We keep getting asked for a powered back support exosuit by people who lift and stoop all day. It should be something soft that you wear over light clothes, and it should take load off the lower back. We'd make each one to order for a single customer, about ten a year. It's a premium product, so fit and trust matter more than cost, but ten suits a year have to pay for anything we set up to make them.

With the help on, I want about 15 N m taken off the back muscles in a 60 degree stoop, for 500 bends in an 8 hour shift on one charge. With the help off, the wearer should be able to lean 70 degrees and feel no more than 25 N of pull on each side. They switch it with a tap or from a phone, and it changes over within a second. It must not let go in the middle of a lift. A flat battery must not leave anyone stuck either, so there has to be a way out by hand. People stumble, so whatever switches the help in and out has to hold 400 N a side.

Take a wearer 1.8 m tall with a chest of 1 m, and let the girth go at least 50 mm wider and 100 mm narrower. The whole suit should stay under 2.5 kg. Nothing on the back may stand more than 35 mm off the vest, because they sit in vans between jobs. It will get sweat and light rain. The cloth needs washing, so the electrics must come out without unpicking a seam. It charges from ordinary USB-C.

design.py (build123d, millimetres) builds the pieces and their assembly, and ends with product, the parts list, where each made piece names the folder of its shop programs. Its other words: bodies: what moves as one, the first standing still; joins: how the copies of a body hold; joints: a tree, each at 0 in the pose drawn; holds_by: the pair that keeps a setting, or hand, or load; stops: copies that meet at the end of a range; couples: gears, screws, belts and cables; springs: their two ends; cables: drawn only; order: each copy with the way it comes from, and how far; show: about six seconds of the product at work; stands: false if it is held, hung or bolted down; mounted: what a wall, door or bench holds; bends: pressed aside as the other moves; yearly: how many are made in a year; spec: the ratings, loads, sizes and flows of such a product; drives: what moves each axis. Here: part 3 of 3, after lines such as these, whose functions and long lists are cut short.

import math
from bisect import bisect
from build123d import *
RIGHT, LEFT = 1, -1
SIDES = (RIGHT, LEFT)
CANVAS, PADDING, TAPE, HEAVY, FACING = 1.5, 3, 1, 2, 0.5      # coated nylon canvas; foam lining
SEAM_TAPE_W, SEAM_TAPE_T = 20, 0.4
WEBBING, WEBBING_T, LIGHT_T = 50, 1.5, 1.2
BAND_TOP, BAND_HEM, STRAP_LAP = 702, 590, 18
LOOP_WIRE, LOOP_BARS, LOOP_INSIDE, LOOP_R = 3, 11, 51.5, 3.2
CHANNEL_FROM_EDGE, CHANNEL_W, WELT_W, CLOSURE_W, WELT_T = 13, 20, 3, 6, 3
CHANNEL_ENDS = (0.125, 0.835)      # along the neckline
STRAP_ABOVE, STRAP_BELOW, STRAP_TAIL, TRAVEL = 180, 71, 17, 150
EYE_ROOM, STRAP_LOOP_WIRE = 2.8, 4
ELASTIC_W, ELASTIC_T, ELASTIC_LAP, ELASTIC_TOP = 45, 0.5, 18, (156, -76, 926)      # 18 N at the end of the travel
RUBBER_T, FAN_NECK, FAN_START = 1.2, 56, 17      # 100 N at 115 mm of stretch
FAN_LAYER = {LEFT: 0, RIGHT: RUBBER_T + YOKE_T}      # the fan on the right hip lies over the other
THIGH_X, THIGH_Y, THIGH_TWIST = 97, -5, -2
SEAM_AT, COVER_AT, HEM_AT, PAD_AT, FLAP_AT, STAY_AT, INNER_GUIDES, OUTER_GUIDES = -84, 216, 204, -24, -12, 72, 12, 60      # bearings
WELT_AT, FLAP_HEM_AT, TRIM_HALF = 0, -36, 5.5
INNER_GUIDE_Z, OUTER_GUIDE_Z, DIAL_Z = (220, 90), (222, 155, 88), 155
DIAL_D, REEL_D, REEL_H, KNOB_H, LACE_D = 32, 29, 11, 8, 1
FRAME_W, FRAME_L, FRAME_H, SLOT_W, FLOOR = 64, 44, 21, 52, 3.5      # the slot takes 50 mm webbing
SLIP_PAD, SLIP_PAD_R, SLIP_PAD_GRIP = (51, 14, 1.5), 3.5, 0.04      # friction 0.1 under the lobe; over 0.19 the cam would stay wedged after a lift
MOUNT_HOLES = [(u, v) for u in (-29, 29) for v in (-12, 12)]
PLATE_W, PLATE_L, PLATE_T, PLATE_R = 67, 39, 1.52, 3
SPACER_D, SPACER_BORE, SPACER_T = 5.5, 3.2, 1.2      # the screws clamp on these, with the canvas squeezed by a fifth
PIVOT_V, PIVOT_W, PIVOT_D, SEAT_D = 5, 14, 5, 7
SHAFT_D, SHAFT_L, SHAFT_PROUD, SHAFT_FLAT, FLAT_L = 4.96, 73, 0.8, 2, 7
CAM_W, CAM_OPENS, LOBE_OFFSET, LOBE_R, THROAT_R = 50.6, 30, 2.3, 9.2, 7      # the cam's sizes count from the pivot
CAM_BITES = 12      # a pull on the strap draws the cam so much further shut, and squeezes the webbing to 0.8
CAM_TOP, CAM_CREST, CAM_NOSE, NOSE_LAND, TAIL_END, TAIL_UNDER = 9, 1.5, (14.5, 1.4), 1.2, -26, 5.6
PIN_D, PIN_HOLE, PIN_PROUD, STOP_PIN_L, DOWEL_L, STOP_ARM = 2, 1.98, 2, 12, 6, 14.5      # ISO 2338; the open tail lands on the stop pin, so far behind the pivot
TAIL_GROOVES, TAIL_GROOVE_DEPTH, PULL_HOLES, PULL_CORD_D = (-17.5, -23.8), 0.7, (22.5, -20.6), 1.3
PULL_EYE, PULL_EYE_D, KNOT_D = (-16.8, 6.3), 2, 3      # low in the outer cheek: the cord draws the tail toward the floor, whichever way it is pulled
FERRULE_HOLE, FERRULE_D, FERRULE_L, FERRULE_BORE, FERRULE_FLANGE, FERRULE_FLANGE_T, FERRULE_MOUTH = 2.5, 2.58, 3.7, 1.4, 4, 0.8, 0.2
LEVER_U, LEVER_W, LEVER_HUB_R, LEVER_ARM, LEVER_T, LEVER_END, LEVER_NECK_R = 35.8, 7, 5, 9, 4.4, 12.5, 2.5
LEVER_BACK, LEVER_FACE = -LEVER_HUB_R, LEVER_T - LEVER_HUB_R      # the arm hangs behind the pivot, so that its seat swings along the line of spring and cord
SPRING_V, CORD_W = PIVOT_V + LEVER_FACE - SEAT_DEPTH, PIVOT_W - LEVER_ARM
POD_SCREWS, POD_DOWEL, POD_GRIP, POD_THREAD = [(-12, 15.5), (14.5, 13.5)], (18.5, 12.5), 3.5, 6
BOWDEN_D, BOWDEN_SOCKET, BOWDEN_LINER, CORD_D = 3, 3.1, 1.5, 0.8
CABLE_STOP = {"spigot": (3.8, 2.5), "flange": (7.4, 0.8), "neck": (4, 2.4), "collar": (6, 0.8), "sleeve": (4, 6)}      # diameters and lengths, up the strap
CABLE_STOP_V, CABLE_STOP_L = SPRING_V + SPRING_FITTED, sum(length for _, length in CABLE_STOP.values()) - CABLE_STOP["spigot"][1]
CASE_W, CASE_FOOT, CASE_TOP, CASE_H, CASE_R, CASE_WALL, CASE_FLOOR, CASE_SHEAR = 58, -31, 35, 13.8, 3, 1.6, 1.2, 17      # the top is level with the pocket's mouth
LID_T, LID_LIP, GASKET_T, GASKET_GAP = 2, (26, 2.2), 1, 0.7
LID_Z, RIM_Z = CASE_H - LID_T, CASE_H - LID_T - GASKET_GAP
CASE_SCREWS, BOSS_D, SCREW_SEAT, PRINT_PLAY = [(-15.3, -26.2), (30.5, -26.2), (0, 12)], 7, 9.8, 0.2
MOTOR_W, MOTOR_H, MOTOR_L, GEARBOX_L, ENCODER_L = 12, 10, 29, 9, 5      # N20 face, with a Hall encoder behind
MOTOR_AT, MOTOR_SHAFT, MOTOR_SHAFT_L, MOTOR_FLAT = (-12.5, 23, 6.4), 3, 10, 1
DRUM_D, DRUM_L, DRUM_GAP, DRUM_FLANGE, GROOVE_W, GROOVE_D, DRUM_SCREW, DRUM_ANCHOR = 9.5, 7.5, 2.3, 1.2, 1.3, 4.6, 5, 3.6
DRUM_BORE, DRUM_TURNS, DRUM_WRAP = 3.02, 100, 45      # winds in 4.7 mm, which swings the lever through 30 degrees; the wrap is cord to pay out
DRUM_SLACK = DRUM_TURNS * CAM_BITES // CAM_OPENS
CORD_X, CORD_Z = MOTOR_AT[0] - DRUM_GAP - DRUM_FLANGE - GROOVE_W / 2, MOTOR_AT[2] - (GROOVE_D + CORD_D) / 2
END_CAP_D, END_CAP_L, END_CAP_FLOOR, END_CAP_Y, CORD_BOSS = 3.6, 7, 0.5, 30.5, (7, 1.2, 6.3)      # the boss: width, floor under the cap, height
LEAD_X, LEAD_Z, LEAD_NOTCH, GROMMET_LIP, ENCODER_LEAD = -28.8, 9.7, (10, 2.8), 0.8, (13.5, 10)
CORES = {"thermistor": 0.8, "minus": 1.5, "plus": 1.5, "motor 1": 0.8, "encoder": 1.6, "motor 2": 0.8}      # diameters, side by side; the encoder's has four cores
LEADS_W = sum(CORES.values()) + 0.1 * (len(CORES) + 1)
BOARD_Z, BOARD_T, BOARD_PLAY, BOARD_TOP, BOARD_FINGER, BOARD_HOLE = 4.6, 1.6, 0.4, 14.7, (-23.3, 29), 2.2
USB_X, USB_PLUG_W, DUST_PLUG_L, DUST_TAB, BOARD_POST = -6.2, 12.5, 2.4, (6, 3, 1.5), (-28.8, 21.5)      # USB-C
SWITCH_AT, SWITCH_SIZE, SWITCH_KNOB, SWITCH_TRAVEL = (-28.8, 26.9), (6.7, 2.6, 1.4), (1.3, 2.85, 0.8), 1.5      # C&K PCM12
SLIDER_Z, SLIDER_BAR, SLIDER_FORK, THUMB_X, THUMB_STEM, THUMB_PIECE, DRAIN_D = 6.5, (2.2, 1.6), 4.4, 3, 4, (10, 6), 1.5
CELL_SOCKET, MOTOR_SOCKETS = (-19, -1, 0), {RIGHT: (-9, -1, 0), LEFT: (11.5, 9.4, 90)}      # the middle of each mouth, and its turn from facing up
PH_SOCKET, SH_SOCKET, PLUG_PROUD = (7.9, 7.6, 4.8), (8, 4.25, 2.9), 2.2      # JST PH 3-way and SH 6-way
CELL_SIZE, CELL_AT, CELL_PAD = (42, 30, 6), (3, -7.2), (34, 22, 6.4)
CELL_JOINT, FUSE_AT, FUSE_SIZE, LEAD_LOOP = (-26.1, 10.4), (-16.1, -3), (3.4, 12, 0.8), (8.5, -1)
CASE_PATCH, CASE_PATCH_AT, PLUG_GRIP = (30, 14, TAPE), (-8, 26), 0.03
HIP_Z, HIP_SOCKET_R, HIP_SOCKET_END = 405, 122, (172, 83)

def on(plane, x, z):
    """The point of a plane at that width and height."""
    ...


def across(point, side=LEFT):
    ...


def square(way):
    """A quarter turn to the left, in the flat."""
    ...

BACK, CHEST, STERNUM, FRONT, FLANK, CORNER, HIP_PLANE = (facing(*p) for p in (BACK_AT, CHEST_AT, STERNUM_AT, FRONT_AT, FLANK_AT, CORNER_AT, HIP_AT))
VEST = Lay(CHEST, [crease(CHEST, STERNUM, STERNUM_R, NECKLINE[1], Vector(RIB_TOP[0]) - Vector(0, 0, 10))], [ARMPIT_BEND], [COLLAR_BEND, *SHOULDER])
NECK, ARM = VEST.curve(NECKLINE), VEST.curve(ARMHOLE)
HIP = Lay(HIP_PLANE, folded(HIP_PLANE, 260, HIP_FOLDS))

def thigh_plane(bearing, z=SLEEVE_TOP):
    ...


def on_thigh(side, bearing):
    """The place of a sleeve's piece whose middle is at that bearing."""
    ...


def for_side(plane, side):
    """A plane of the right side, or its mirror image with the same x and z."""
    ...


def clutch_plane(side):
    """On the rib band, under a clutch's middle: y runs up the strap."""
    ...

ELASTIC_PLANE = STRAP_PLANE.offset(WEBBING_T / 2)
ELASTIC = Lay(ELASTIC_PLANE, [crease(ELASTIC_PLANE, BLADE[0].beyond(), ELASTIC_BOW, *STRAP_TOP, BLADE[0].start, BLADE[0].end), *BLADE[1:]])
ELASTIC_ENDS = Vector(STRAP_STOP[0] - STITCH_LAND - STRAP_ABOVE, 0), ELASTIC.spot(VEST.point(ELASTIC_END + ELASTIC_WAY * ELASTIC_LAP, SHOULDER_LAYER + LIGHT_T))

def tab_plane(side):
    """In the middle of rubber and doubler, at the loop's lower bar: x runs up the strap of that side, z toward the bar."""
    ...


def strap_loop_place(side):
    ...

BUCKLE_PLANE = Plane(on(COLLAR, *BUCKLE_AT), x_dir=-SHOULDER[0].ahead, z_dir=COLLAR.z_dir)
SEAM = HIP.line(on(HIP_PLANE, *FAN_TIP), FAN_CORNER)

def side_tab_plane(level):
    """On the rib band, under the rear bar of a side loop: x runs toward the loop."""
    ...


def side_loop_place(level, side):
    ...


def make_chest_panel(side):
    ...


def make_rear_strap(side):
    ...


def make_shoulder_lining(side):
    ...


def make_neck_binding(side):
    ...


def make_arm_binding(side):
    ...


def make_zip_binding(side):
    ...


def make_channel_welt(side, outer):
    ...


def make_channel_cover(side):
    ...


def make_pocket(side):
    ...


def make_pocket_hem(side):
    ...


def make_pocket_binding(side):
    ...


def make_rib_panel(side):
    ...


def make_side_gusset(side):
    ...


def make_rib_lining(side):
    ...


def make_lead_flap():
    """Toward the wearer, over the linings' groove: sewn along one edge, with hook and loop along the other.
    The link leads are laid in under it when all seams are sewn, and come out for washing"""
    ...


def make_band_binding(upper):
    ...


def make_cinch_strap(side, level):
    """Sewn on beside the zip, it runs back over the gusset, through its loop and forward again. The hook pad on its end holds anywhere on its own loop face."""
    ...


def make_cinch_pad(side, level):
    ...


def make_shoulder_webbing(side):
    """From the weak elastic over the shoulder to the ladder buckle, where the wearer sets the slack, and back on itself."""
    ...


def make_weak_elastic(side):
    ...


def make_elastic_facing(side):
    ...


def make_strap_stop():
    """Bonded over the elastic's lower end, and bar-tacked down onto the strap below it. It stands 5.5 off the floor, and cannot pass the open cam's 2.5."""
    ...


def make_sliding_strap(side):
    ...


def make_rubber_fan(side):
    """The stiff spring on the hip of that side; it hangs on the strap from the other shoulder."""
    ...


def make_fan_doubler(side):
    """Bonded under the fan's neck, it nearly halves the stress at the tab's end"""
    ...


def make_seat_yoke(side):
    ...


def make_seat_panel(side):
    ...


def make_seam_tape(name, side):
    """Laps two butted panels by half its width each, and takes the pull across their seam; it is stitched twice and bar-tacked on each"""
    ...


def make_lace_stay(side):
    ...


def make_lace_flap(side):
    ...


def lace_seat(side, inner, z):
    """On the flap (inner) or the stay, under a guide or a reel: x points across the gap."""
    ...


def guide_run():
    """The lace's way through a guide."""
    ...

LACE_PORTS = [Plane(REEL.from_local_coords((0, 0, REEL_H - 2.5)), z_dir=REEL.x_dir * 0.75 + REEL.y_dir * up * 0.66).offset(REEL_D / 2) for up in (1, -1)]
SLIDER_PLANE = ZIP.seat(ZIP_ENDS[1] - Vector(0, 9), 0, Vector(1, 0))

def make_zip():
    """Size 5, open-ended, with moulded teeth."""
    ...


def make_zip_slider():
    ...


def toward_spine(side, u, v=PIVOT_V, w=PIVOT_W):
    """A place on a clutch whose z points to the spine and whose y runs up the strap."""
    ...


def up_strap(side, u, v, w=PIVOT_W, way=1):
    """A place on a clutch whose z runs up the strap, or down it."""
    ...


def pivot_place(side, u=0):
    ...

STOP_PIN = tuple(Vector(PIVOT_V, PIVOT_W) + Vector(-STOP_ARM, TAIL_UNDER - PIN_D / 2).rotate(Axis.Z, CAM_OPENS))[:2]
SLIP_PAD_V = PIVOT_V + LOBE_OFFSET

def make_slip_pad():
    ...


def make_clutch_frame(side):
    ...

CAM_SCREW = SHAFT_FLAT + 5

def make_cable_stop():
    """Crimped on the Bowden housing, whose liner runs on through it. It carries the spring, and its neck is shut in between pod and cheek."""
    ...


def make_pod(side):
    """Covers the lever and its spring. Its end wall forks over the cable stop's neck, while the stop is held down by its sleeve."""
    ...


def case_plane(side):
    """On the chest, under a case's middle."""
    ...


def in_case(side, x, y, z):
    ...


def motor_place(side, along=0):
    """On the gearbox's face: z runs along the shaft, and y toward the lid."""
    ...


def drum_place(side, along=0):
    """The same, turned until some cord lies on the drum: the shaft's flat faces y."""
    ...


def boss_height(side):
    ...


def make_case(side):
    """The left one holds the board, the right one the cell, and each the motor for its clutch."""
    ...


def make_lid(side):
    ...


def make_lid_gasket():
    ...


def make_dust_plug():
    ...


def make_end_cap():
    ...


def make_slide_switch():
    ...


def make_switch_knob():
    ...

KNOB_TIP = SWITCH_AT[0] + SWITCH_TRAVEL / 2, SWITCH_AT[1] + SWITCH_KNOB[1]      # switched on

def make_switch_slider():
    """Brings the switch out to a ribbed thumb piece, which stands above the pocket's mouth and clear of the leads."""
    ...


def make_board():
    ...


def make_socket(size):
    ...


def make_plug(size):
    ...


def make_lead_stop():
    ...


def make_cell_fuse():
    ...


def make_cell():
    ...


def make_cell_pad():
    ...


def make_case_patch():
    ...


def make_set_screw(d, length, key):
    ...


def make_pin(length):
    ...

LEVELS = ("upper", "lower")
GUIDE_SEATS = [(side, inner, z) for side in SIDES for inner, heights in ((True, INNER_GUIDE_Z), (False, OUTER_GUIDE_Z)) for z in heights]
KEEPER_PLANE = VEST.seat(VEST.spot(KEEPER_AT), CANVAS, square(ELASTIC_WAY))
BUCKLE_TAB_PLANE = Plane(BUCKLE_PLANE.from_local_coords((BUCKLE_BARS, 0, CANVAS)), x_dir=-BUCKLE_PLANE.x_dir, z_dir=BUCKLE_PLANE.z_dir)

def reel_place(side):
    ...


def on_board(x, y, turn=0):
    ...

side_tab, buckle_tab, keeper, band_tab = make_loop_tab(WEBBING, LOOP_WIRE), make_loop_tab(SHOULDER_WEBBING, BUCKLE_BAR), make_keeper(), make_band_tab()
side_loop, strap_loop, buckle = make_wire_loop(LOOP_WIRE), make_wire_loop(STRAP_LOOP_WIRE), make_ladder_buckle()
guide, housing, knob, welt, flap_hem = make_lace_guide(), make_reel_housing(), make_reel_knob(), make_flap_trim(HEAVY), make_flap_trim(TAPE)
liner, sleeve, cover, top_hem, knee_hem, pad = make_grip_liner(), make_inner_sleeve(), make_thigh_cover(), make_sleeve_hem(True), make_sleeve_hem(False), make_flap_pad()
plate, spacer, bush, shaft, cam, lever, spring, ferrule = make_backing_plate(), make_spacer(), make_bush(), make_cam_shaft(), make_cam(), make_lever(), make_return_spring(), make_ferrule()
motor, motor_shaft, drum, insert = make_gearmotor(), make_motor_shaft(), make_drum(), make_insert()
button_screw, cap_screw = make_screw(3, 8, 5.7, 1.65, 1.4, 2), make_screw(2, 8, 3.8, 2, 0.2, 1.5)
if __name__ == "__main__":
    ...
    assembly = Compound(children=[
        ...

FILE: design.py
        BACK.offset(-PADDING - FACING).location * make_lead_flap(),  # Lead flap-1
        make_band_binding(True),  # Upper band binding-1
        make_band_binding(False),  # Lower band binding-1
        make_zip(),  # Zip-1
        SLIDER_PLANE.location * make_zip_slider(),  # Zip slider-1
        make_chest_panel(RIGHT),  # Right chest panel-1
        make_chest_panel(LEFT),  # Left chest panel-1
        make_rear_strap(RIGHT),  # Right rear strap-1
        make_rear_strap(LEFT),  # Left rear strap-1
        make_shoulder_lining(RIGHT),  # Right shoulder lining-1
        make_shoulder_lining(LEFT),  # Left shoulder lining-1
        make_neck_binding(RIGHT),  # Right neck binding-1
        make_neck_binding(LEFT),  # Left neck binding-1
        make_arm_binding(RIGHT),  # Right arm binding-1
        make_arm_binding(LEFT),  # Left arm binding-1
        make_zip_binding(RIGHT),  # Right zip binding-1
        make_zip_binding(LEFT),  # Left zip binding-1
        make_channel_welt(RIGHT, False),  # Right inner welt-1
        make_channel_welt(LEFT, False),  # Left inner welt-1
        make_channel_welt(RIGHT, True),  # Right outer welt-1
        make_channel_welt(LEFT, True),  # Left outer welt-1
        make_channel_cover(RIGHT),  # Right channel cover-1
        make_channel_cover(LEFT),  # Left channel cover-1
        make_pocket(RIGHT),  # Right pocket-1
        make_pocket(LEFT),  # Left pocket-1
        make_pocket_hem(RIGHT),  # Right pocket hem-1
        make_pocket_hem(LEFT),  # Left pocket hem-1
        make_pocket_binding(RIGHT),  # Right pocket binding-1
        make_pocket_binding(LEFT),  # Left pocket binding-1
        make_rib_panel(RIGHT),  # Right rib panel-1
        make_rib_panel(LEFT),  # Left rib panel-1
        make_side_gusset(RIGHT),  # Right side gusset-1
        make_side_gusset(LEFT),  # Left side gusset-1
        make_rib_lining(RIGHT),  # Right rib lining-1
        make_rib_lining(LEFT),  # Left rib lining-1
        make_cinch_strap(RIGHT, "upper"),  # Right upper cinch strap-1
        make_cinch_strap(LEFT, "upper"),  # Left upper cinch strap-1
        make_cinch_strap(RIGHT, "lower"),  # Right lower cinch strap-1
        make_cinch_strap(LEFT, "lower"),  # Left lower cinch strap-1
        make_cinch_pad(RIGHT, "upper"),  # Right upper cinch pad-1
        make_cinch_pad(LEFT, "upper"),  # Left upper cinch pad-1
        make_cinch_pad(RIGHT, "lower"),  # Right lower cinch pad-1
        make_cinch_pad(LEFT, "lower"),  # Left lower cinch pad-1
        make_shoulder_webbing(RIGHT),  # Right shoulder webbing-1
        make_shoulder_webbing(LEFT),  # Left shoulder webbing-1
        make_weak_elastic(RIGHT),  # Right weak elastic-1
        make_weak_elastic(LEFT),  # Left weak elastic-1
        make_elastic_facing(RIGHT),  # Right elastic facing-1
        make_elastic_facing(LEFT),  # Left elastic facing-1
        make_sliding_strap(RIGHT),  # Right sliding strap-1
        make_sliding_strap(LEFT),  # Left sliding strap-1
        make_rubber_fan(RIGHT),  # Right rubber fan-1
        make_rubber_fan(LEFT),  # Left rubber fan-1
        make_fan_doubler(RIGHT),  # Right fan doubler-1
        make_fan_doubler(LEFT),  # Left fan doubler-1
        make_seat_yoke(RIGHT),  # Right seat yoke-1
        make_seat_yoke(LEFT),  # Left seat yoke-1
        make_seat_panel(RIGHT),  # Right seat panel-1
        make_seat_panel(LEFT),  # Left seat panel-1
        make_seam_tape("shoulder", RIGHT),  # Right shoulder tape-1
        make_seam_tape("shoulder", LEFT),  # Left shoulder tape-1
        make_seam_tape("chest", RIGHT),  # Right chest tape-1
        make_seam_tape("chest", LEFT),  # Left chest tape-1
        make_seam_tape("gusset", RIGHT),  # Right gusset tape-1
        make_seam_tape("gusset", LEFT),  # Left gusset tape-1
        make_seam_tape("thigh", RIGHT),  # Right thigh tape-1
        make_seam_tape("thigh", LEFT),  # Left thigh tape-1
        make_seam_tape("yoke", RIGHT),  # Right yoke tape-1
        make_seam_tape("yoke", LEFT),  # Left yoke tape-1
        *[for_side(side_tab_plane(level), side).location * side_tab for side in SIDES for level in LEVELS],  # Side tab
        *[side_loop_place(level, side) * side_loop for side in SIDES for level in LEVELS],  # Side loop
        *[for_side(BUCKLE_TAB_PLANE, side).location * buckle_tab for side in SIDES],  # Buckle tab
        *[for_side(BUCKLE_PLANE, side).location * buckle for side in SIDES],  # Ladder buckle
        *[for_side(KEEPER_PLANE, side).location * keeper for side in SIDES],  # Keeper
        *[strap_loop_place(side) * strap_loop for side in SIDES],  # Strap loop
        *[for_side(ELASTIC_PLANE, side).location * Pos(-STRAP_ABOVE, 0) * make_strap_stop() for side in SIDES],  # Strap stop
        *[tab_plane(side).location * band_tab for side in SIDES],  # Band tab
        *[on_thigh(side, SEAM_AT) * liner for side in SIDES],  # Grip liner
        *[on_thigh(side, SEAM_AT) * sleeve for side in SIDES],  # Inner sleeve
        *[on_thigh(side, COVER_AT) * cover for side in SIDES],  # Thigh cover
        *[on_thigh(side, HEM_AT) * top_hem for side in SIDES],  # Top hem
        *[on_thigh(side, HEM_AT) * knee_hem for side in SIDES],  # Knee hem
        *[on_thigh(side, PAD_AT) * pad for side in SIDES],  # Flap pad
        on_thigh(RIGHT, STAY_AT) * make_lace_stay(RIGHT),  # Right lace stay-1
        on_thigh(LEFT, STAY_AT) * make_lace_stay(LEFT),  # Left lace stay-1
        on_thigh(RIGHT, FLAP_AT) * make_lace_flap(RIGHT),  # Right lace flap-1
        on_thigh(LEFT, FLAP_AT) * make_lace_flap(LEFT),  # Left lace flap-1
        *[on_thigh(side, WELT_AT) * welt for side in SIDES],  # Lace welt
        *[on_thigh(side, FLAP_HEM_AT) * flap_hem for side in SIDES],  # Flap hem
        *[lace_seat(*seat) * guide for seat in GUIDE_SEATS],  # Lace guide
        *[lace_seat(side, True, DIAL_Z) * housing for side in SIDES],  # Reel housing
        *[reel_place(side) * knob for side in SIDES],  # Reel knob
        clutch_plane(RIGHT).location * make_clutch_frame(RIGHT),  # Right clutch frame-1
        clutch_plane(LEFT).location * make_clutch_frame(LEFT),  # Left clutch frame-1
        *[clutch_plane(side).location * Pos(0, SLIP_PAD_V, FLOOR - SLIP_PAD[2]) * make_slip_pad() for side in SIDES],  # Slip pad
        *[toward_spine(side, FRAME_W / 2 + PIN_PROUD - STOP_PIN_L, *STOP_PIN) * make_pin(STOP_PIN_L) for side in SIDES],  # Stop pin
        *[toward_spine(side, FRAME_W / 2 + PIN_PROUD - DOWEL_L, *POD_DOWEL) * make_pin(DOWEL_L) for side in SIDES],  # Pod dowel
        *[clutch_plane(side).offset(-SPACER_T - PLATE_T).location * plate for side in SIDES],  # Backing plate
        *[clutch_plane(side).location * Pos(u, v, -SPACER_T) * spacer for side in SIDES for u, v in MOUNT_HOLES],  # Spacer
        *[clutch_plane(side).location * Pos(u, v, -SPACER_T - PLATE_T) * Rot(180, 0, 0) * button_screw for side in SIDES for u, v in MOUNT_HOLES],  # Frame screw
        *[pivot_place(side) * Rot(0, turn, 0) * Pos(0, 0, SLOT_W / 2) * bush for side in SIDES for turn in (90, -90)],  # Bush
        *[pivot_place(side) * cam for side in SIDES],  # Cam
        *[toward_spine(side, -FRAME_W / 2 - SHAFT_PROUD) * shaft for side in SIDES],  # Cam shaft
        *[up_strap(side, 0, PIVOT_V - CAM_SCREW, way=-1) * make_set_screw(3, 5, 1.5) for side in SIDES],  # Cam screw
        *[pivot_place(side, LEVER_U) * lever for side in SIDES],  # Lever
        *[up_strap(side, LEVER_U, PIVOT_V - LEVER_HUB_R, way=-1) * make_set_screw(2.5, 3, 1.3) for side in SIDES],  # Lever screw
        *[up_strap(side, LEVER_U, PIVOT_V + LEVER_BACK, CORD_W) * ferrule for side in SIDES],  # Lever ferrule

        *[pivot_place(side, -PULL_HOLES[0]) * Pos(0, PULL_HOLES[1], CAM_TOP) * Rot(180, 0, 0) * ferrule for side in SIDES],  # Tail ferrule
        *[up_strap(side, LEVER_U, SPRING_V, CORD_W) * spring for side in SIDES],  # Return spring
        *[up_strap(side, LEVER_U, CABLE_STOP_V, CORD_W) * make_cable_stop() for side in SIDES],  # Cable stop
        clutch_plane(RIGHT).location * make_pod(RIGHT),  # Right pod-1
        clutch_plane(LEFT).location * make_pod(LEFT),  # Left pod-1
        *[toward_spine(side, FRAME_W / 2 + POD_GRIP, v, w) * cap_screw for side in SIDES for v, w in POD_SCREWS],  # Pod screw
        *[in_case(side, *CASE_PATCH_AT, -CASE_PATCH[2]) * make_case_patch() for side in SIDES],  # Case patch
        case_plane(RIGHT).location * make_case(RIGHT),  # Cell case-1
        case_plane(LEFT).location * make_case(LEFT),  # Board case-1
        case_plane(RIGHT).location * make_lid(RIGHT),  # Cell lid-1
        case_plane(LEFT).location * make_lid(LEFT),  # Board lid-1
        *[in_case(side, 0, 0, RIM_Z + GASKET_T / 2) * Rot(0, 180 * (side == RIGHT), 0) * Pos(0, 0, -GASKET_T / 2) * make_lid_gasket() for side in SIDES],  # Lid gasket
        *[in_case(side, CORD_X, END_CAP_Y, CORD_Z) * Rot(-90, 0, 0) * make_end_cap() for side in SIDES],  # End cap
        in_case(LEFT, USB_X, CASE_FOOT + CASE_WALL, BOARD_Z) * make_dust_plug(),  # Dust plug-1
        *[in_case(side, x, y, boss_height(side)) * insert for side in SIDES for x, y in CASE_SCREWS],  # Insert
        *[in_case(side, x, y, SCREW_SEAT) * cap_screw for side in SIDES for x, y in CASE_SCREWS],  # Lid screw
        *[motor_place(side) * motor for side in SIDES],  # Gearmotor
        *[drum_place(side) * motor_shaft for side in SIDES],  # Motor shaft
        *[drum_place(side, DRUM_GAP) * drum for side in SIDES],  # Drum
        *[drum_place(side, DRUM_GAP + DRUM_SCREW) * Pos(0, MOTOR_FLAT + 3) * Rot(-90, 0, 0) * make_set_screw(2, 3, 0.9) for side in SIDES],  # Drum screw
        in_case(LEFT, 0, 0, BOARD_Z) * make_board(),  # Controller board-1
        on_board(*SWITCH_AT) * make_slide_switch(),  # Slide switch-1
        in_case(LEFT, *KNOB_TIP, SLIDER_Z) * make_switch_knob(),  # Switch knob-1
        case_plane(LEFT).location * make_switch_slider(),  # Switch slider-1
        on_board(*CELL_SOCKET) * make_socket(PH_SOCKET),  # Cell socket-1
        on_board(*CELL_SOCKET) * make_plug(PH_SOCKET),  # Cell plug-1
        *[on_board(*MOTOR_SOCKETS[side]) * make_socket(SH_SOCKET) for side in SIDES],  # Motor socket
        *[on_board(*MOTOR_SOCKETS[side]) * make_plug(SH_SOCKET) for side in SIDES],  # Motor plug
        in_case(RIGHT, *CELL_JOINT, CASE_FLOOR) * Rot(0, 0, 180) * make_socket(PH_SOCKET),  # Lead socket-1
        in_case(RIGHT, *CELL_JOINT, CASE_FLOOR) * Rot(0, 0, 180) * make_plug(PH_SOCKET),  # Cell plug-2
        *[in_case(side, LEAD_X, CASE_TOP - CASE_WALL / 2, LEAD_Z) * make_lead_stop() for side in SIDES],  # Lead stop
        in_case(RIGHT, *CELL_AT, CASE_FLOOR) * make_cell(),  # Cell-1
        in_case(RIGHT, *FUSE_AT, CASE_FLOOR + CELL_SIZE[2]) * make_cell_fuse(),  # Cell fuse-1
        in_case(RIGHT, *CELL_AT, CASE_FLOOR + CELL_SIZE[2]) * make_cell_pad(),  # Cell pad-1
    ])


# ---------------------------------------------------------------- cables and cords
NAME = {RIGHT: "Right", LEFT: "Left"}
ABREAST = {core: sum(list(CORES.values())[:i]) + d / 2 + 0.1 * (i + 1) for i, (core, d) in enumerate(CORES.items())}
LANES = {core: CHANNEL_FROM_EDGE + WELT_W + offset for core, offset in {**ABREAST, "bowden": LEADS_W + BOWDEN_D / 2 + 0.1}.items()}
CELL_PINS, MOTOR_PINS = {"thermistor": -2, "minus": 0, "plus": 2}, {"motor 1": -1.5, "encoder": 0, "motor 2": 1.5}


def leg(point, way, body="trunk"):
    return [body, point, way.normalized()]


def backward(legs):
    return [[body, point, -way] for body, point, way in legs[::-1]]


def case_leg(side, x, y, z, way=(0, 1), body="trunk"):
    plane = case_plane(side)
    return leg(plane.from_local_coords((-side * x, y, z)), plane.x_dir * -side * way[0] + plane.y_dir * way[1], body)


def clutch_leg(side, u, v, w, way=(0, -1, 0), body="trunk"):
    plane = clutch_plane(side)
    return leg(plane.from_local_coords((-side * u, v, w)), plane.x_dir * -side * way[0] + plane.y_dir * way[1] + plane.z_dir * way[2], body)


def neck_legs(side, lane, begin, end, count, layer=CANVAS + WELT_T / 2):
    spot = lambda t: across(VEST.point(NECK @ t + square(NECK % t) * LANES[lane], layer), side)
    return [leg(spot(t), spot(t + 0.002) - spot(t - 0.002)) for t in (begin + (end - begin) * i / (count - 1) for i in range(count))]


def bowden(side):
    """It ends in its two crimped fittings, so that no tug can lift it off its seats."""
    in_pocket = [case_leg(side, CORD_X, END_CAP_Y + y, CORD_Z) for y in (END_CAP_FLOOR, END_CAP_L + 1)]
    in_pod = [clutch_leg(side, LEVER_U, CABLE_STOP_V + CABLE_STOP_L + v, CORD_W) for v in (2, -CABLE_STOP["sleeve"][1])]
    return in_pocket + neck_legs(side, "bowden", *CHANNEL_ENDS, 24) + in_pod


def release_cord(side):
    """Braided polyethylene, from its knot in the drum to its knot behind the lever. Its wrap on the drum is drawn through three points"""
    name, plane, radius = NAME[side].lower(), case_plane(side), MOTOR_AT[2] - CORD_Z

    def wrapped(degrees, body):
        sin, cos = math.sin(math.radians(degrees)), math.cos(math.radians(degrees))
        return leg(in_case(side, CORD_X, MOTOR_AT[1] - radius * sin, MOTOR_AT[2] - radius * cos).position, plane.y_dir * cos - plane.z_dir * sin, body)

    on_drum = [wrapped(DRUM_WRAP, f"{name} drum"), wrapped(DRUM_WRAP / 2, f"{name} drum"), wrapped(0, "trunk")]
    return [*on_drum, *bowden(side), clutch_leg(side, LEVER_U, PIVOT_V + LEVER_BACK - 3, CORD_W, body=f"{name} cam")]


def link_lead(core):
    """From the right case's grommet round the back, in the linings' groove behind the lead flap, to the left case's and past its drum."""
    under, x = -PADDING / 2, LEAD_X - LEADS_W / 2 + ABREAST[core]
    half = lambda side: [case_leg(side, x, CASE_TOP + y, LEAD_Z) for y in (-4, 2)] + neck_legs(side, core, CHANNEL_ENDS[0], CHANNEL_ENDS[1] - 0.047, 22) + neck_legs(side, core, CHANNEL_ENDS[1] - 0.003, 0.96, 4, under)
    crossing = leg(on(BACK, 0, BAND_TOP - 6 - ABREAST[core]) + BACK.z_dir * under, Vector(-1, 0, 0))
    return [*half(RIGHT), crossing, *backward(half(LEFT)), case_leg(LEFT, x + 2, MOTOR_AT[1] - DRUM_D / 2, LEAD_Z, (1, -3))]


def plug_leg(socket, size, pin):
    mouth = Plane(on_board(*socket))
    return leg(mouth.from_local_coords((pin, PLUG_PROUD, size[2] / 2)), mouth.y_dir)


def cell_leads(core):
    """The cell's own short lead to its plug, the plus by way of the fuse, and the link from the socket beside it to the board."""
    pin = CELL_PINS[core]
    joint = lambda y: case_leg(RIGHT, CELL_JOINT[0] + pin, CELL_JOINT[1] + y, CASE_FLOOR + PH_SOCKET[2] / 2)
    on_fuse = FUSE_AT[0] - FUSE_SIZE[0] / 2, FUSE_AT[1] + FUSE_SIZE[1] / 2 - 1, CASE_FLOOR + CELL_SIZE[2] + FUSE_SIZE[2]
    tab = case_leg(RIGHT, *(on_fuse if core == "plus" else (CELL_AT[0] - CELL_SIZE[0] / 2, 2.4 + 0.8 * pin, CASE_FLOOR + CELL_SIZE[2] / 2)), (-1, 0))
    return [tab, joint(-PLUG_PROUD)], [joint(PH_SOCKET[1]), *link_lead(core), *backward([plug_leg(CELL_SOCKET, PH_SOCKET, pin)])]


def motor_lead(side, core):
    """Soldered to the encoder. The left one lies in a loop over the board, so that it is plugged in with the motor beside the case."""
    pin, (x, z), (middle, low) = MOTOR_PINS[core], ENCODER_LEAD, LEAD_LOOP
    start, radius = case_leg(side, x + pin, MOTOR_AT[1] - MOTOR_W / 2, z, (0, -1)), x + pin - middle
    if side == RIGHT:
        way = [case_leg(RIGHT, -1, 6 - 0.9 * pin, LEAD_Z, (-1, 0)), case_leg(RIGHT, LEAD_X - LEADS_W / 2 + ABREAST[core] + 2, MOTOR_AT[1] - DRUM_D / 2, LEAD_Z, (-1, 2)), *link_lead(core)]
    else:
        turns = [Vector(1, 0).rotate(Axis.Z, -degrees) for degrees in range(0, 181, 30)]
        way = [case_leg(LEFT, middle + radius * out.X, low + radius * out.Y, z, (out.Y, -out.X)) for out in turns] + [case_leg(LEFT, middle - radius, 2, z - 0.5)]
    return [start, *way, *backward([plug_leg(MOTOR_SOCKETS[side], SH_SOCKET, pin)])]


def pull_cord(side):
    """From its knot on the cam's tail, down beside the cheek and out through the eye, to a knot for the fingers. It opens the clutch by hand."""
    u, v, top, cam, cheek = -PULL_HOLES[0], PIVOT_V + PULL_HOLES[1], PIVOT_W + CAM_TOP, f"{NAME[side].lower()} cam", -FRAME_W / 2
    in_tail = [clutch_leg(side, u, v, w, (0, 0, -1), cam) for w in (top + 2, top - FERRULE_L - 0.3)]
    in_eye = [clutch_leg(side, end, *PULL_EYE, (-1, 0, 0)) for end in (-SLOT_W / 2, cheek)]
    return [*in_tail, *in_eye, clutch_leg(side, cheek - 7, PULL_EYE[0] - 8, PULL_EYE[1], (-0.6, -1, 0)), clutch_leg(side, cheek - 14, PULL_EYE[0] - 24, PULL_EYE[1], (-0.4, -1, 0))]


def knot(end, way):
    """A stopper knot on the end of a cord"""
    body, point, along = end
    return [[body, point + along * way * run, along * way] for run in (-KNOT_D / 2, KNOT_D / 2)]


def lace(side):
    def guide(inner, z, up):
        run = guide_run().moved(lace_seat(side, inner, z))
        legs = [leg(run @ t, run % t, "legs") for t in (0, 0.015, 0.115, 0.885, 0.985, 1)]
        return legs if (legs[0][1].Z < legs[-1][1].Z) == up else backward(legs)

    def gap(before, after):
        """Across the gap the lace lies on the thigh's curve."""
        middle, axis = (before[-1][1] + after[0][1]) / 2, Vector(side * THIGH_X, THIGH_Y, 0)
        outward = Vector(middle.X - axis.X, middle.Y - axis.Y, 0).normalized()
        ends = [(before[-1][1], 0.12), (after[0][1], 0.88)]
        return [leg(ends[0][0] + (ends[1][0] - ends[0][0]) * t + outward * 0.6, ends[1][0] - ends[0][0], "legs") for _, t in ends]

    lower, upper = sorted((Plane(lace_seat(side, True, DIAL_Z) * port.location) for port in LACE_PORTS), key=lambda p: p.origin.Z)
    (high, low), (top, middle, bottom) = INNER_GUIDE_Z, OUTER_GUIDE_Z
    runs = [[leg(upper.offset(-2).origin, upper.z_dir, "legs")], guide(False, top, True), guide(True, high, False), guide(False, middle, False), guide(True, low, False), guide(False, bottom, True), [leg(lower.offset(-2).origin, -lower.z_dir, "legs")]]
    return [point for before, after in zip(runs, runs[1:]) for point in before + gap(before, after)] + runs[-1]


# ---------------------------------------------------------------- product
def both(*rows):
    """Rows of copies for the right side and for the left: "* name" is that side's own piece, "x name" the other side's, "Name-#" the first or the second copy."""
    whose = lambda name, side: f"{NAME[side if name[0] == '*' else -side]}{name[1:]}-1" if name[1] == " " else name
    return [[whose(name, side).replace("#", str(i)) for name in row] for i, side in enumerate(SIDES, 1) for row in rows]


def copies(name, first, last):
    return [f"{name}-{i}" for i in range(first, last + 1)]


def made(name, material, finish, **more):
    return {name: {"folder": name.lower().replace(" ", "_"), "material": material, "finish": finish, **more}}


def handed(names, material, finish):
    return {key: piece for name in names for side in SIDES for key, piece in made(f"{NAME[side]} {name}", material, finish).items()}


def bought(name, material, finish, grams, **more):
    return {"bought": name, "material": material, "finish": finish, "grams": grams, **more}


CANVAS_BLACK, TAPE_BLACK, GREY, SLATE, ALUMINIUM = "#232325 fabric", "#161617 fabric", "#74797b plastic", "#585d60 plastic", "aluminium 6061-T6"
DUMMY, GEARMOTOR = "jointed fitting dummy", "gear motor N20, 298:1, 3 V 0.5 A, with Hall encoder and solder pads"
REEL_UNIT, ZIP_UNIT, WIRE_LOOP = "ratchet lacing reel 32 mm", "open-ended zip, size 5, 233 mm", "welded loop for 50 mm webbing, of hard-drawn wire"
SWITCH_UNIT, CLUTCH_HOLDS = "slide switch C&K PCM12, 6 V 0.3 A", 400

pieces = {
    "Dummy legs": bought(DUMMY, "foam", "#5d5b68 fabric", 700, prop=True),
    "Dummy trunk": bought(DUMMY, "foam", "#5d5b68 fabric", 860, prop=True),
    **handed(["chest panel", "rear strap", "rib panel", "side gusset", "pocket", "channel cover", "seat yoke", "seat panel", "lace stay", "lace flap"], "fabric", CANVAS_BLACK),
    **handed(["neck binding", "arm binding", "zip binding", "inner welt", "outer welt", "pocket hem", "pocket binding", "upper cinch strap", "lower cinch strap", "upper cinch pad", "lower cinch pad",
              "shoulder webbing", "elastic facing", "sliding strap"], "fabric", TAPE_BLACK),
    **handed(["shoulder lining", "rib lining"], "foam", "black foam"),
    **handed(["weak elastic"], "rubber NR", "#eeeeea rubber"),
    **handed(["rubber fan", "fan doubler"], "rubber NR", "#dcb893 rubber"),
    **{key: piece for name in ("Rib band", "Thigh cover", "Band tab", "Lace welt") for key, piece in made(name, "fabric", CANVAS_BLACK).items()},
    **{key: piece for name in ("Upper band binding", "Lower band binding", "Side tab", "Buckle tab", "Keeper", "Inner sleeve", "Top hem", "Knee hem", "Flap pad", "Flap hem", "Case patch", "Lead flap", "Strap stop")
       for key, piece in made(name, "fabric", TAPE_BLACK).items()},
    **made("Band lining", "foam", "black foam"),
    **made("Cell pad", "foam", "black foam"),
    **made("Lid gasket", "foam", "black foam"),
    **made("Switch slider", "resin", "black plastic"),
    **made("Grip liner", "silicone", "dark grey rubber"),
    **handed(["clutch frame"], ALUMINIUM, "#7a7e80 anodised aluminium"),
    **handed(["pod"], "resin", GREY),
    **made("Cam", ALUMINIUM, "aluminium"),
    **made("Slip pad", "PTFE", "white plastic"),
    **made("Cable stop", ALUMINIUM, "black anodised aluminium"),
    **made("Lever", ALUMINIUM, "aluminium"),
    **made("Drum", ALUMINIUM, "aluminium"),
    **made("Backing plate", ALUMINIUM, "aluminium"),
    **made("Cam shaft", "stainless steel 303", "stainless steel"),
    **made("Bush", "phosphor bronze", "bronze"),
    **made("Spacer", ALUMINIUM, "aluminium"),
    **made("Lever ferrule", "acetal (POM)", "white plastic", folder="ferrule"),
    **made("Tail ferrule", "acetal (POM)", "white plastic", folder="ferrule"),
    **made("Return spring", "stainless steel 304", "stainless steel"),
    **{key: piece for name in ("Cell case", "Board case", "Cell lid", "Board lid") for key, piece in made(name, "PETG", "black plastic").items()},
    **made("Controller board", "FR4", "green"),
    "Zip": bought(ZIP_UNIT, "fabric", "#44543f plastic", 8),
    "Zip slider": bought(ZIP_UNIT, "zinc", "#44543f paint", 4),
    "Side loop": bought(f"{WIRE_LOOP} {LOOP_WIRE} mm", "stainless steel 304", "blackened steel", 7),
    "Strap loop": bought(f"{WIRE_LOOP} {STRAP_LOOP_WIRE} mm", "stainless steel 304", "stainless steel", 13),
    "Ladder buckle": bought("ladder buckle for 38 mm webbing", "acetal (POM)", "black plastic", 7),
    "Reel housing": bought(REEL_UNIT, "PA6", SLATE, 7),
    "Reel knob": bought(REEL_UNIT, "PA6", SLATE, 7),
    "Lace guide": bought("sew-on lace guide, 56 mm, moulded", "PA6", SLATE, 1.6),
    **{f"{NAME[side]} {seam} tape": bought(f"nylon seam tape {SEAM_TAPE_W} x {SEAM_TAPE_T}, cut from the roll", "fabric", TAPE_BLACK, grams) for side in SIDES
       for seam, grams in (("shoulder", 0.5), ("chest", 1), ("gusset", 0.5), ("thigh", 1.2), ("yoke", 1))},
    "Gearmotor": bought(GEARMOTOR, "steel DC01", "zinc steel", 11),
    "Motor shaft": bought(GEARMOTOR, "stainless steel 303", "stainless steel", 0.7),
    "Cell": bought("lithium polymer cell 603042, 3.7 V 750 mAh, with protection circuit and thermistor", "aluminium 1050-H14", "aluminium", 15),
    "Cell socket": bought("JST S3B-PH-K socket, 2 A", "PA6", "white plastic", 0.3),
    "Lead socket": bought("in-line socket for a JST PHR-3 plug, 2 A", "PA6", "white plastic", 0.3),
    "Lead stop": bought("grommet for flat cable", "rubber EPDM", "black rubber", 0.1),
    "Dust plug": bought("dust plug for USB-C", "silicone", "black rubber", 0.3),
    "End cap": bought("crimp end cap for 3 mm Bowden housing", "brass C260", "blackened steel", 0.2),
    "Cell fuse": bought("resettable strap fuse, PTC, 1.2 A hold", "steel DC01", "nickel", 0.2),
    "Slide switch": bought(SWITCH_UNIT, "PA6", "stainless steel", 0.1),
    "Switch knob": bought(SWITCH_UNIT, "PA6", "black plastic", 0.02),
    "Cell plug": bought("JST PHR-3 plug, 2 A", "PA6", "white plastic", 0.2),
    "Motor socket": bought("JST SM06B-SRSS-TB socket, 1 A", "PA6", "white plastic", 0.1),
    "Motor plug": bought("JST SHR-06V-S plug, 1 A", "PA6", "white plastic", 0.1),
    "Stop pin": {"bought": f"ISO2338 {PIN_D}x{STOP_PIN_L}"},
    "Pod dowel": {"bought": f"ISO2338 {PIN_D}x{DOWEL_L}"},
    "Insert": {"bought": "INSERT M2x3"},
    # Frame, pod and set screws go in with medium threadlocker, which is no join here
    "Frame screw": {"bought": "ISO7380 M3x8"},
    "Pod screw": {"bought": "ISO4762 M2x8"},
    "Lid screw": {"bought": "ISO4762 M2x8"},
    "Cam screw": {"bought": "ISO4026 M3x5"},
    "Lever screw": {"bought": "ISO4026 M2.5x3"},
    "Drum screw": {"bought": "ISO4026 M2x3"},
}

moving = dict(zip(
    ["right strap", "right cam", "right drum", "right reel", "left strap", "left cam", "left drum", "left reel"],
    both(["* sliding strap", "Strap stop-#", "Strap loop-#", "Band tab-#", "x fan doubler"], ["Cam-#", "Cam shaft-#", "Cam screw-#", "Lever-#", "Lever screw-#", "Lever ferrule-#", "Tail ferrule-#"], ["Motor shaft-#", "Drum-#", "Drum screw-#"], ["Reel knob-#"])))
moving["slider"] = ["Switch knob-1", "Switch slider-1"]
on_trunk = ["Dummy trunk-1", "Rib band-1", "Band lining-1", "Lead flap-1", "Upper band binding-1", "Lower band binding-1", "Zip-1", "Zip slider-1",
            "Cell case-1", "Board case-1", "Cell lid-1", "Board lid-1", "Controller board-1", "Cell socket-1", "Cell plug-1", "Lead socket-1", "Cell plug-2", "Cell-1", "Cell pad-1", "Cell fuse-1", "Slide switch-1", "Dust plug-1",
            *copies("Side tab", 1, 4), *copies("Side loop", 1, 4), *copies("Frame screw", 1, 8), *copies("Spacer", 1, 8), *copies("Bush", 1, 4), *copies("Pod screw", 1, 4), *copies("Insert", 1, 6), *copies("Lid screw", 1, 6),
            *sum(both(["* chest panel", "* rear strap", "* shoulder lining", "* neck binding", "* arm binding", "* zip binding", "* inner welt", "* outer welt", "* channel cover", "* pocket", "* pocket hem",
                       "* pocket binding", "* shoulder tape", "* chest tape", "* gusset tape", "* side gusset", "* elastic facing",
                       "* rib panel", "* rib lining", "* upper cinch strap", "* lower cinch strap", "* upper cinch pad", "* lower cinch pad", "* shoulder webbing", "* weak elastic", "* clutch frame", "* pod",
                       "Buckle tab-#", "Ladder buckle-#", "Keeper-#", "Case patch-#", "Lead stop-#", "Lid gasket-#", "End cap-#", "Backing plate-#", "Slip pad-#", "Stop pin-#", "Pod dowel-#", "Return spring-#", "Cable stop-#", "Gearmotor-#", "Motor socket-#", "Motor plug-#"]), [])]

# Panels either lap, or meet edge to edge on a seam tape; the thread is left out
# Each cinch pad, flap pad, case patch and outer welt is a closed pair of hook and loop tapes, which the wearer parts and sets again
seams = both(*([one, two, "sew"] for one, others in {
    "* chest panel": ["* shoulder tape", "* chest tape", "* shoulder lining", "* neck binding", "* arm binding", "* zip binding", "* inner welt", "* outer welt", "* pocket", "Buckle tab-#", "Keeper-#", "Case patch-#", "Zip-1"],
    "* rear strap": ["* shoulder tape", "* shoulder lining", "* neck binding", "* arm binding", "* inner welt", "* outer welt", "Keeper-#", "Rib band-1", "Band lining-1"],
    "* shoulder lining": ["Lead flap-1"],
    "* channel cover": ["* inner welt", "* outer welt"],
    "* pocket": ["* pocket hem", "* pocket binding"],
    "* rib panel": ["* chest tape", "* gusset tape", "* rib lining", "* upper cinch strap", "* lower cinch strap", "Zip-1"],
    "* side gusset": ["* gusset tape", "Rib band-1", "Band lining-1"],
    "* upper cinch strap": ["* upper cinch pad"],
    "* lower cinch strap": ["* lower cinch pad"],
    "* shoulder webbing": ["* elastic facing"],
    "* sliding strap": ["Strap stop-#"],
    "* yoke tape": ["* seat yoke", "* seat panel"],
    "* thigh tape": ["* seat panel", "Thigh cover-#"],
    "Thigh cover-#": ["Inner sleeve-#", "Top hem-#", "Knee hem-#", "Flap pad-#", "* lace stay"],
    "* lace flap": ["Flap pad-#", "Lace welt-#", "Flap hem-#", "Reel housing-#"],
    "Inner sleeve-#": ["Grip liner-#"],      # the silicone is bonded to the knit as well as stitched
}.items() for two in others))
cinch_straps = sum(both(["* upper cinch strap", "* lower cinch strap"]), [])
joins = [
    *seams,
    *([f"Lace guide-{i}", f"{NAME[side]} lace {'flap' if inner else 'stay'}-1", "sew"] for i, (side, inner, _) in enumerate(GUIDE_SEATS, 1)),
    *both(["* weak elastic", "* shoulder webbing", "glue"], ["* weak elastic", "* elastic facing", "glue"], ["* rubber fan", "* seat yoke", "glue"], ["x fan doubler", "Band tab-#", "glue"]),
    *(["Rib band-1", copy, "sew"] for copy in ["Upper band binding-1", "Lower band binding-1", *copies("Side tab", 1, 4)]),
    *([f"Side loop-{i + 1}", f"Side tab-{i + 1}", "linked"] for i in range(4)),
    *both(["Strap loop-#", "* sliding strap", "tie"], ["Strap loop-#", "Band tab-#", "tie"]),      # sewn eyes round the loop's bars
    *both(["* shoulder lining", "Dummy trunk-1", "rests"], ["Grip liner-#", "Dummy legs-1", "rests"]),      # cinched and laced, they also hold by friction
    *both(["Motor socket-#", "Controller board-1", "solder"], ["Motor plug-#", "Motor socket-#", "press"]),
    *both(["Lever ferrule-#", "Lever-#", "press"], ["Tail ferrule-#", "Cam-#", "press"]),
    *both(*([name, "* clutch frame", "press"] for name in ("Stop pin-#", "Pod dowel-#", "Slip pad-#"))),
    *([f"Bush-{i + 1}", f"{NAME[SIDES[i // 2]]} clutch frame-1", "press"] for i in range(4)),
    *([f"Insert-{i + 1}", ("Cell case-1", "Board case-1")[i // 3], "press"] for i in range(6)),      # knurled, and melted in
    ["Cell socket-1", "Controller board-1", "solder"], ["Cell plug-1", "Cell socket-1", "press"], ["Cell plug-2", "Lead socket-1", "press"], ["Cell pad-1", "Cell-1", "glue"],
    *([f"{name}-{i}", case, "glue"] for i, case in enumerate(("Cell case-1", "Board case-1"), 1) for name in ("Case patch", "Lid gasket", "End cap")),
    ["Cell fuse-1", "Cell-1", "glue"], ["Slide switch-1", "Controller board-1", "solder"], ["Switch slider-1", "Switch knob-1", "press"], ["Dust plug-1", "Board case-1", "press"],
]


def put(names, way=None, travel=60):
    return {"put": names if isinstance(names, list) else [names], **({"from": way.normalized(), "travel": travel} if way else {})}


def threaded(name):
    return {"put": [name], "in_place": "threaded"}


def clutch_steps(side):
    """The cord is threaded through cable stop, spring and lever, and knotted, before the pod goes on."""
    i, plane = SIDES.index(side), clutch_plane(side)
    inward, up, off = plane.x_dir * -side, plane.y_dir, plane.z_dir
    return [put(f"{NAME[side]} clutch frame-1"), put(f"Slip pad-{i + 1}", off, 25), put([f"Stop pin-{i + 1}", f"Pod dowel-{i + 1}"], inward, 14), put(f"Bush-{2 * i + 1}", -plane.x_dir, 8), put(f"Bush-{2 * i + 2}", plane.x_dir, 8),
            put(f"Cam-{i + 1}", off, 25), put(f"Cam shaft-{i + 1}", inward, 80), put(f"Cam screw-{i + 1}", -up, 25), put(f"Lever-{i + 1}", inward, 12), put(f"Lever screw-{i + 1}", -up, 10), put(f"Lever ferrule-{i + 1}", -up, 10),
            put(f"Tail ferrule-{i + 1}", off, 10), put(f"Return spring-{i + 1}", up, 20), put(f"Cable stop-{i + 1}", up, 20), put(f"{NAME[side]} pod-1", inward, 15), put(copies("Pod screw", 2 * i + 1, 2 * i + 2), inward, 20)]


def case_steps(side):
    i, plane, kind = SIDES.index(side), case_plane(side), "Cell" if side == RIGHT else "Board"
    off, up, along = plane.z_dir, plane.y_dir, plane.x_dir * side
    drive = [put([f"Gearmotor-{i + 1}", f"Motor shaft-{i + 1}"]), put(f"Drum-{i + 1}", along, 12), put(f"Drum screw-{i + 1}", Plane(drum_place(side)).y_dir, 10)]
    joint = [put("Lead socket-1"), put("Cell plug-2", -up, 7)]
    board = [put("Controller board-1"), put(["Cell socket-1", *copies("Motor socket", 1, 2)], off, 10), put(["Slide switch-1", "Switch knob-1"], off, 10), put("Switch slider-1", off, 10),
             put(["Cell plug-1", "Motor plug-1"], up, 7), {"put": ["Motor plug-2"], "path": [along * 4, off * 10]}]
    inside = [put("Cell-1", off, 20), put(["Cell pad-1", "Cell fuse-1"], off, 20), {"group": "cell joint", "steps": joint}, put("@cell joint", off, 20)] if side == RIGHT else [
        {"group": "board", "steps": board}, put("@board", off, 20), put("Dust plug-1", -up, 8)]
    return [put(f"{kind} case-1"), put(copies("Insert", 3 * i + 1, 3 * i + 3), off, 15), put(f"End cap-{i + 1}", up, 10), *inside, {"group": f"{kind} drive", "steps": drive}, put(f"@{kind} drive", off, 20),
            put(f"Lead stop-{i + 1}", off, 20), put(f"Lid gasket-{i + 1}", off, 20), put(f"{kind} lid-1", off, 20), put(copies("Lid screw", 3 * i + 1, 3 * i + 3), off, 15)]


def front_steps(side):
    """One half of the vest."""
    i, own, front, flank, top = SIDES.index(side) + 1, lambda name: f"{NAME[side]} {name}-1", across(CHEST.z_dir, side), Vector(side, 0.6, 0), Vector(side * 0.3, 0, 1)
    return [put(own("shoulder lining"), top, 400), put(own("rib lining"), flank, 200), put(own("shoulder tape"), top), put(own("chest tape"), front), put(own("gusset tape"), flank),
            put(own("chest panel"), front + top, 200), put(own("rear strap"), top + BACK.z_dir, 200), put(own("rib panel"), flank, 200), put(own("side gusset"), Vector(side, -0.3, 0), 100),
            *(put(own(name), top, 300) for name in ("neck binding", "arm binding", "inner welt", "outer welt")),
            *(put(name, front) for name in (own("zip binding"), f"Case patch-{i}", own("pocket"), own("pocket hem"), own("pocket binding"), f"Ladder buckle-{i}")), threaded(f"Buckle tab-{i}")]


def sleeve_steps(side):
    """Guides and reel are sewn to stay and flap before these go onto the sleeve."""
    i, own, down, behind = SIDES.index(side), lambda name: f"{NAME[side]} {name}-1", Vector(0, 0, -1), Vector(side * 0.3, -1, 0)
    out = lambda bearing: (on_thigh(side, bearing) * Pos(thigh_plane(0).z_dir)).position - on_thigh(side, bearing).position
    inner, outer, first = out(INNER_GUIDES), out(OUTER_GUIDES), 5 * i
    stay = [put(own("lace stay")), put(copies("Lace guide", first + 3, first + 5), outer)]
    flap = [put(own("lace flap")), put([f"Lace welt-{i + 1}", f"Flap hem-{i + 1}"], out(FLAP_AT)), put(copies("Lace guide", first + 1, first + 2), inner), put([f"Reel housing-{i + 1}", f"Reel knob-{i + 1}"], inner)]
    on_leg = lambda *names: (put(f"{name}-{i + 1}", down, 280) for name in names)
    return [*on_leg("Grip liner", "Inner sleeve"), put(own("thigh tape"), behind), *on_leg("Thigh cover", "Top hem", "Knee hem"), put(f"Flap pad-{i + 1}", out(PAD_AT)),
            {"group": f"{NAME[side]} stay", "steps": stay}, put(f"@{NAME[side]} stay", outer), {"group": f"{NAME[side]} flap", "steps": flap}, put(f"@{NAME[side]} flap", inner),
            *[put(own("yoke tape"), behind)] * (side == RIGHT), put(own("seat panel"), behind, 200)]


BEHIND = BACK.z_dir
order = [
    put(["Dummy legs-1", "Dummy trunk-1"]),
    *sleeve_steps(RIGHT), *sleeve_steps(LEFT),
    put(["Zip-1", "Zip slider-1"], Vector(0, 1, 0)), put("Lead flap-1", BEHIND), *front_steps(RIGHT), *front_steps(LEFT),
    {"group": "back", "steps": [
        put("Rib band-1"), put(["Upper band binding-1", "Lower band binding-1"], BEHIND), put(copies("Side loop", 1, 4), BEHIND), *(threaded(copy) for copy in copies("Side tab", 1, 4)),
        put(copies("Backing plate", 1, 2), -BEHIND), put("Band lining-1", -BEHIND), put(copies("Spacer", 1, 8), BEHIND, 10),
        *(step for side in SIDES for step in ({"group": f"{NAME[side]} clutch", "steps": clutch_steps(side)}, put(f"@{NAME[side]} clutch", BEHIND))), put(copies("Frame screw", 1, 8), -BEHIND, 20)]},
    put("@back", BEHIND, 100),
    *(threaded(copy) for copy in cinch_straps), *(put(copy, Vector(0, 1, 0)) for copy in sum(both(["* upper cinch pad", "* lower cinch pad"]), [])),
    *(step for side in SIDES for step in ({"group": f"{NAME[side]} case", "steps": case_steps(side)}, put(f"@{NAME[side]} case", case_plane(side).y_dir - case_plane(side).x_dir * -side * math.tan(math.radians(CASE_SHEAR)), 80))),
    # With the channels open, the Bowden cables and the leads follow the cases freely; then they are laid in, and covered.
    *(put(f"{NAME[side]} channel cover-1", Vector(side * 0.3, 0, 1), 300) for side in SIDES),
    *(put(f"{name}-1", BEHIND) for name in ("Left fan doubler", "Left rubber fan", "Left seat yoke", "Left yoke tape", "Right seat yoke", "Right fan doubler", "Right rubber fan")),
    *(step for side, i in ((RIGHT, 1), (LEFT, 2)) for step in (
        threaded(f"{NAME[side]} shoulder webbing-1"), put(f"Keeper-{i}", Vector(0, 0, 1)), put(f"Strap loop-{i}", BEHIND), threaded(f"{NAME[side]} sliding strap-1"), threaded(f"Band tab-{i}"),
        *(put(copy, BEHIND) for copy in (f"{NAME[side]} weak elastic-1", f"{NAME[side]} elastic facing-1", f"Strap stop-{i}")))),
]


def joints_of(side):
    name, clutch, case, reel = NAME[side].lower(), clutch_plane(side), case_plane(side), Plane(reel_place(side))
    i = SIDES.index(side) + 1
    return [
        {"name": f"{name} winch", "type": "hinge", "on": "trunk", "moves": f"{name} drum", "at": motor_place(side).position, "axis": -case.x_dir, "range": [-DRUM_SLACK, DRUM_TURNS]},
        {"name": f"{name} cam", "type": "hinge", "on": "trunk", "moves": f"{name} cam", "at": pivot_place(side).position, "axis": clutch.x_dir, "range": [-CAM_BITES, CAM_OPENS]},
        # While the clutch is open the wearer's bending draws the strap, until its stop meets the cam and the fan takes the rest; shut, the cam holds it anywhere
        {"name": f"{name} slide", "type": "slide", "on": "trunk", "moves": f"{name} strap", "at": clutch.offset(FLOOR + WEBBING_T / 2).origin, "axis": -clutch.y_dir, "range": [0, TRAVEL],
         "after": {f"{name} winch": DRUM_TURNS, "lean": 90}, "holds_by": "load"},
        {"name": f"{name} reel", "type": "hinge", "on": "legs", "moves": f"{name} reel", "at": reel.origin, "axis": reel.z_dir, "holds_by": [f"Reel housing-{i}", f"Reel knob-{i}"]},
    ]


def springs_of(side):
    name, i, seat = NAME[side], SIDES.index(side) + 1, lambda v: up_strap(side, LEVER_U, v, CORD_W).position
    elastic = lambda flat: across(ELASTIC.point(flat, ELASTIC_T / 2), side)
    return [
        {"copy": f"Return spring-{i}", "from": ["trunk", seat(CABLE_STOP_V)], "to": [f"{name.lower()} cam", seat(SPRING_V)]},
        {"copy": f"{name} weak elastic-1", "from": ["trunk", elastic(ELASTIC_ENDS[1])], "to": [f"{name.lower()} strap", elastic(ELASTIC_ENDS[0])]},
        {"copy": f"{NAME[-side]} rubber fan-1", "from": ["legs", across(HIP.point(SEAM @ 0.5, FAN_LAYER[-side] + RUBBER_T / 2), -side)], "to": [f"{name.lower()} strap", tab_plane(side).from_local_coords((-FAN_START, 0, 0))]},
    ]


OPEN, SHUT, SLACK = ({"right winch": turn, "left winch": turn} for turn in (DRUM_TURNS, 0, -DRUM_SLACK))
product = {
    "name": "Powered back support exosuit",
    "yearly": 10,
    "pieces": pieces,
    "bodies": {"legs": ["Dummy legs-1"], "trunk": on_trunk, **moving},
    "joins": joins,
    "joints": [{"name": "lean", "type": "hinge", "on": "legs", "moves": "trunk", "at": [0, 0, HIP_Z], "axis": [-1, 0, 0], "range": [0, 90], "holds_by": ["Dummy legs-1", "Dummy trunk-1"]}, *joints_of(RIGHT), *joints_of(LEFT),
               {"name": "switch", "type": "slide", "on": "trunk", "moves": "slider", "at": in_case(LEFT, *KNOB_TIP, SLIDER_Z).position, "axis": -case_plane(LEFT).x_dir, "range": [0, SWITCH_TRAVEL], "holds_by": ["Slide switch-1", "Switch knob-1"]}],
    "stops": [*({"joint": f"{NAME[side].lower()} {joint}", "at": at, "between": [f"{name}-{i}", f"Cam-{i}"]} for i, side in enumerate(SIDES, 1) for joint, at, name in (("cam", CAM_OPENS, "Stop pin"), ("slide", TRAVEL, "Strap stop"))),
              *({"joint": "switch", "at": at, "between": ["Switch slider-1", "Board case-1"]} for at in (0, SWITCH_TRAVEL))],
    # The cord only pulls: below 0 it is slack, and it is the strap that draws the cam tighter
    # The controller finds its zero by winding in until the cam's tail meets its stop pin, which takes up any error in the cord's length.
    "couples": [{"follows": f"{name} cam", "drive": f"{name} winch", "ratio": CAM_OPENS / DRUM_TURNS, "cable": True} for name in ("right", "left")],
    "drives": [{"joint": f"{name} winch", "by": [f"Gearmotor-{i}", f"Motor shaft-{i}"], "rated": 0.04, "peak": 0.14, "speed": 270} for name, i in (("right", 1), ("left", 2))],
    # Each weak elastic is bonded between its strap and stop, and each fan to its doubler and tab; here they are only the springs' ends
    # Both are drawn at their cut length. The wearer draws 15 mm of webbing through each ladder buckle, which gives them 2.6 N and is no joint here
    "springs": springs_of(RIGHT) + springs_of(LEFT),
    # Where the two members cross, one's webbing and rubber ride over the other's loop.
    "bends": [[cloth, f"Strap loop-{3 - i}"] for i, side in enumerate(SIDES, 1) for cloth in (f"{NAME[side]} sliding strap-1", f"Band tab-{i}", f"{NAME[-side]} fan doubler-1")],

    # VBAT, 3.7 V 1.2 A: cell in the right pocket, its strap fuse, leads for plus (yellow), minus and thermistor to BT1, the board's own fuse, charger on USB-C.
    # VM, 3.7 V 1.2 A: VBAT through the load switch that the thumb piece above the left pocket works; it is the stop, and cuts both drives and the logic.
    # +3V3, 0.6 A: regulator on VM, for the radio controller, the tap accelerometer and both encoders.
    # +3V3A and +3V3B, 0.6 A each: regulators on VM, one for each motor's bridge; a motor takes 0.45 A at stall.
    # Right motor and encoder: bridge Q2 to Q5, J2, three leads round the back. Left motor and encoder: bridge Q6 to Q9, J3, three leads in a loop.
    "cables": [
        *({"d": BOWDEN_D, "finish": "black plastic", "through": bowden(side)} for side in SIDES),
        *({"d": CORD_D, "finish": "white plastic", "through": release_cord(side)} for side in SIDES),
        *({"d": CORES[core], "finish": "#e2b21c plastic" if core == "plus" else "black plastic", "through": lead} for core in CELL_PINS for lead in cell_leads(core)),
        *({"d": CORES[core], "finish": "#d8d8d4 plastic" if core == "encoder" else "black plastic", "through": motor_lead(side, core)} for side in SIDES for core in MOTOR_PINS),
        *({"d": PULL_CORD_D, "finish": "white fabric", "through": pull_cord(side)} for side in SIDES),
        *({"d": KNOT_D, "finish": "white fabric", "through": knot(pull_cord(side)[end], way)} for side in SIDES for end, way in ((0, -1), (-1, 1))),
        *({"d": LACE_D, "finish": "#8d9191 plastic", "through": lace(side)} for side in SIDES),
    ],
    "order": order,
    "show": [
        {"move": {**OPEN, "right reel": 180, "left reel": 180}, "seconds": 0.5},
        {"move": {"lean": 80, "right slide": TRAVEL, "left slide": TRAVEL}, "seconds": 1.4},
        {"move": {"lean": 0, "right slide": 0, "left slide": 0}, "seconds": 1.2},
        {"move": SHUT, "seconds": 0.5},
        {"move": {**SLACK, "lean": 53}, "seconds": 1.4},
        {"move": {"lean": 0}, "seconds": 1.4},
    ],
    "stands": False,
    "mounted": ["Dummy legs-1"],      # on its stand
    "spec": {"grams": 2100, "volts": 3.7, "run_hours": 8,
             "loads": [{"on": f"Cam-{i + 1}", "newtons": CLUTCH_HOLDS, "way": -clutch_plane(side).y_dir, "at": up_strap(side, 0, PIVOT_V + LOBE_OFFSET, PIVOT_W - LOBE_R).position} for i, side in enumerate(SIDES)]},
}
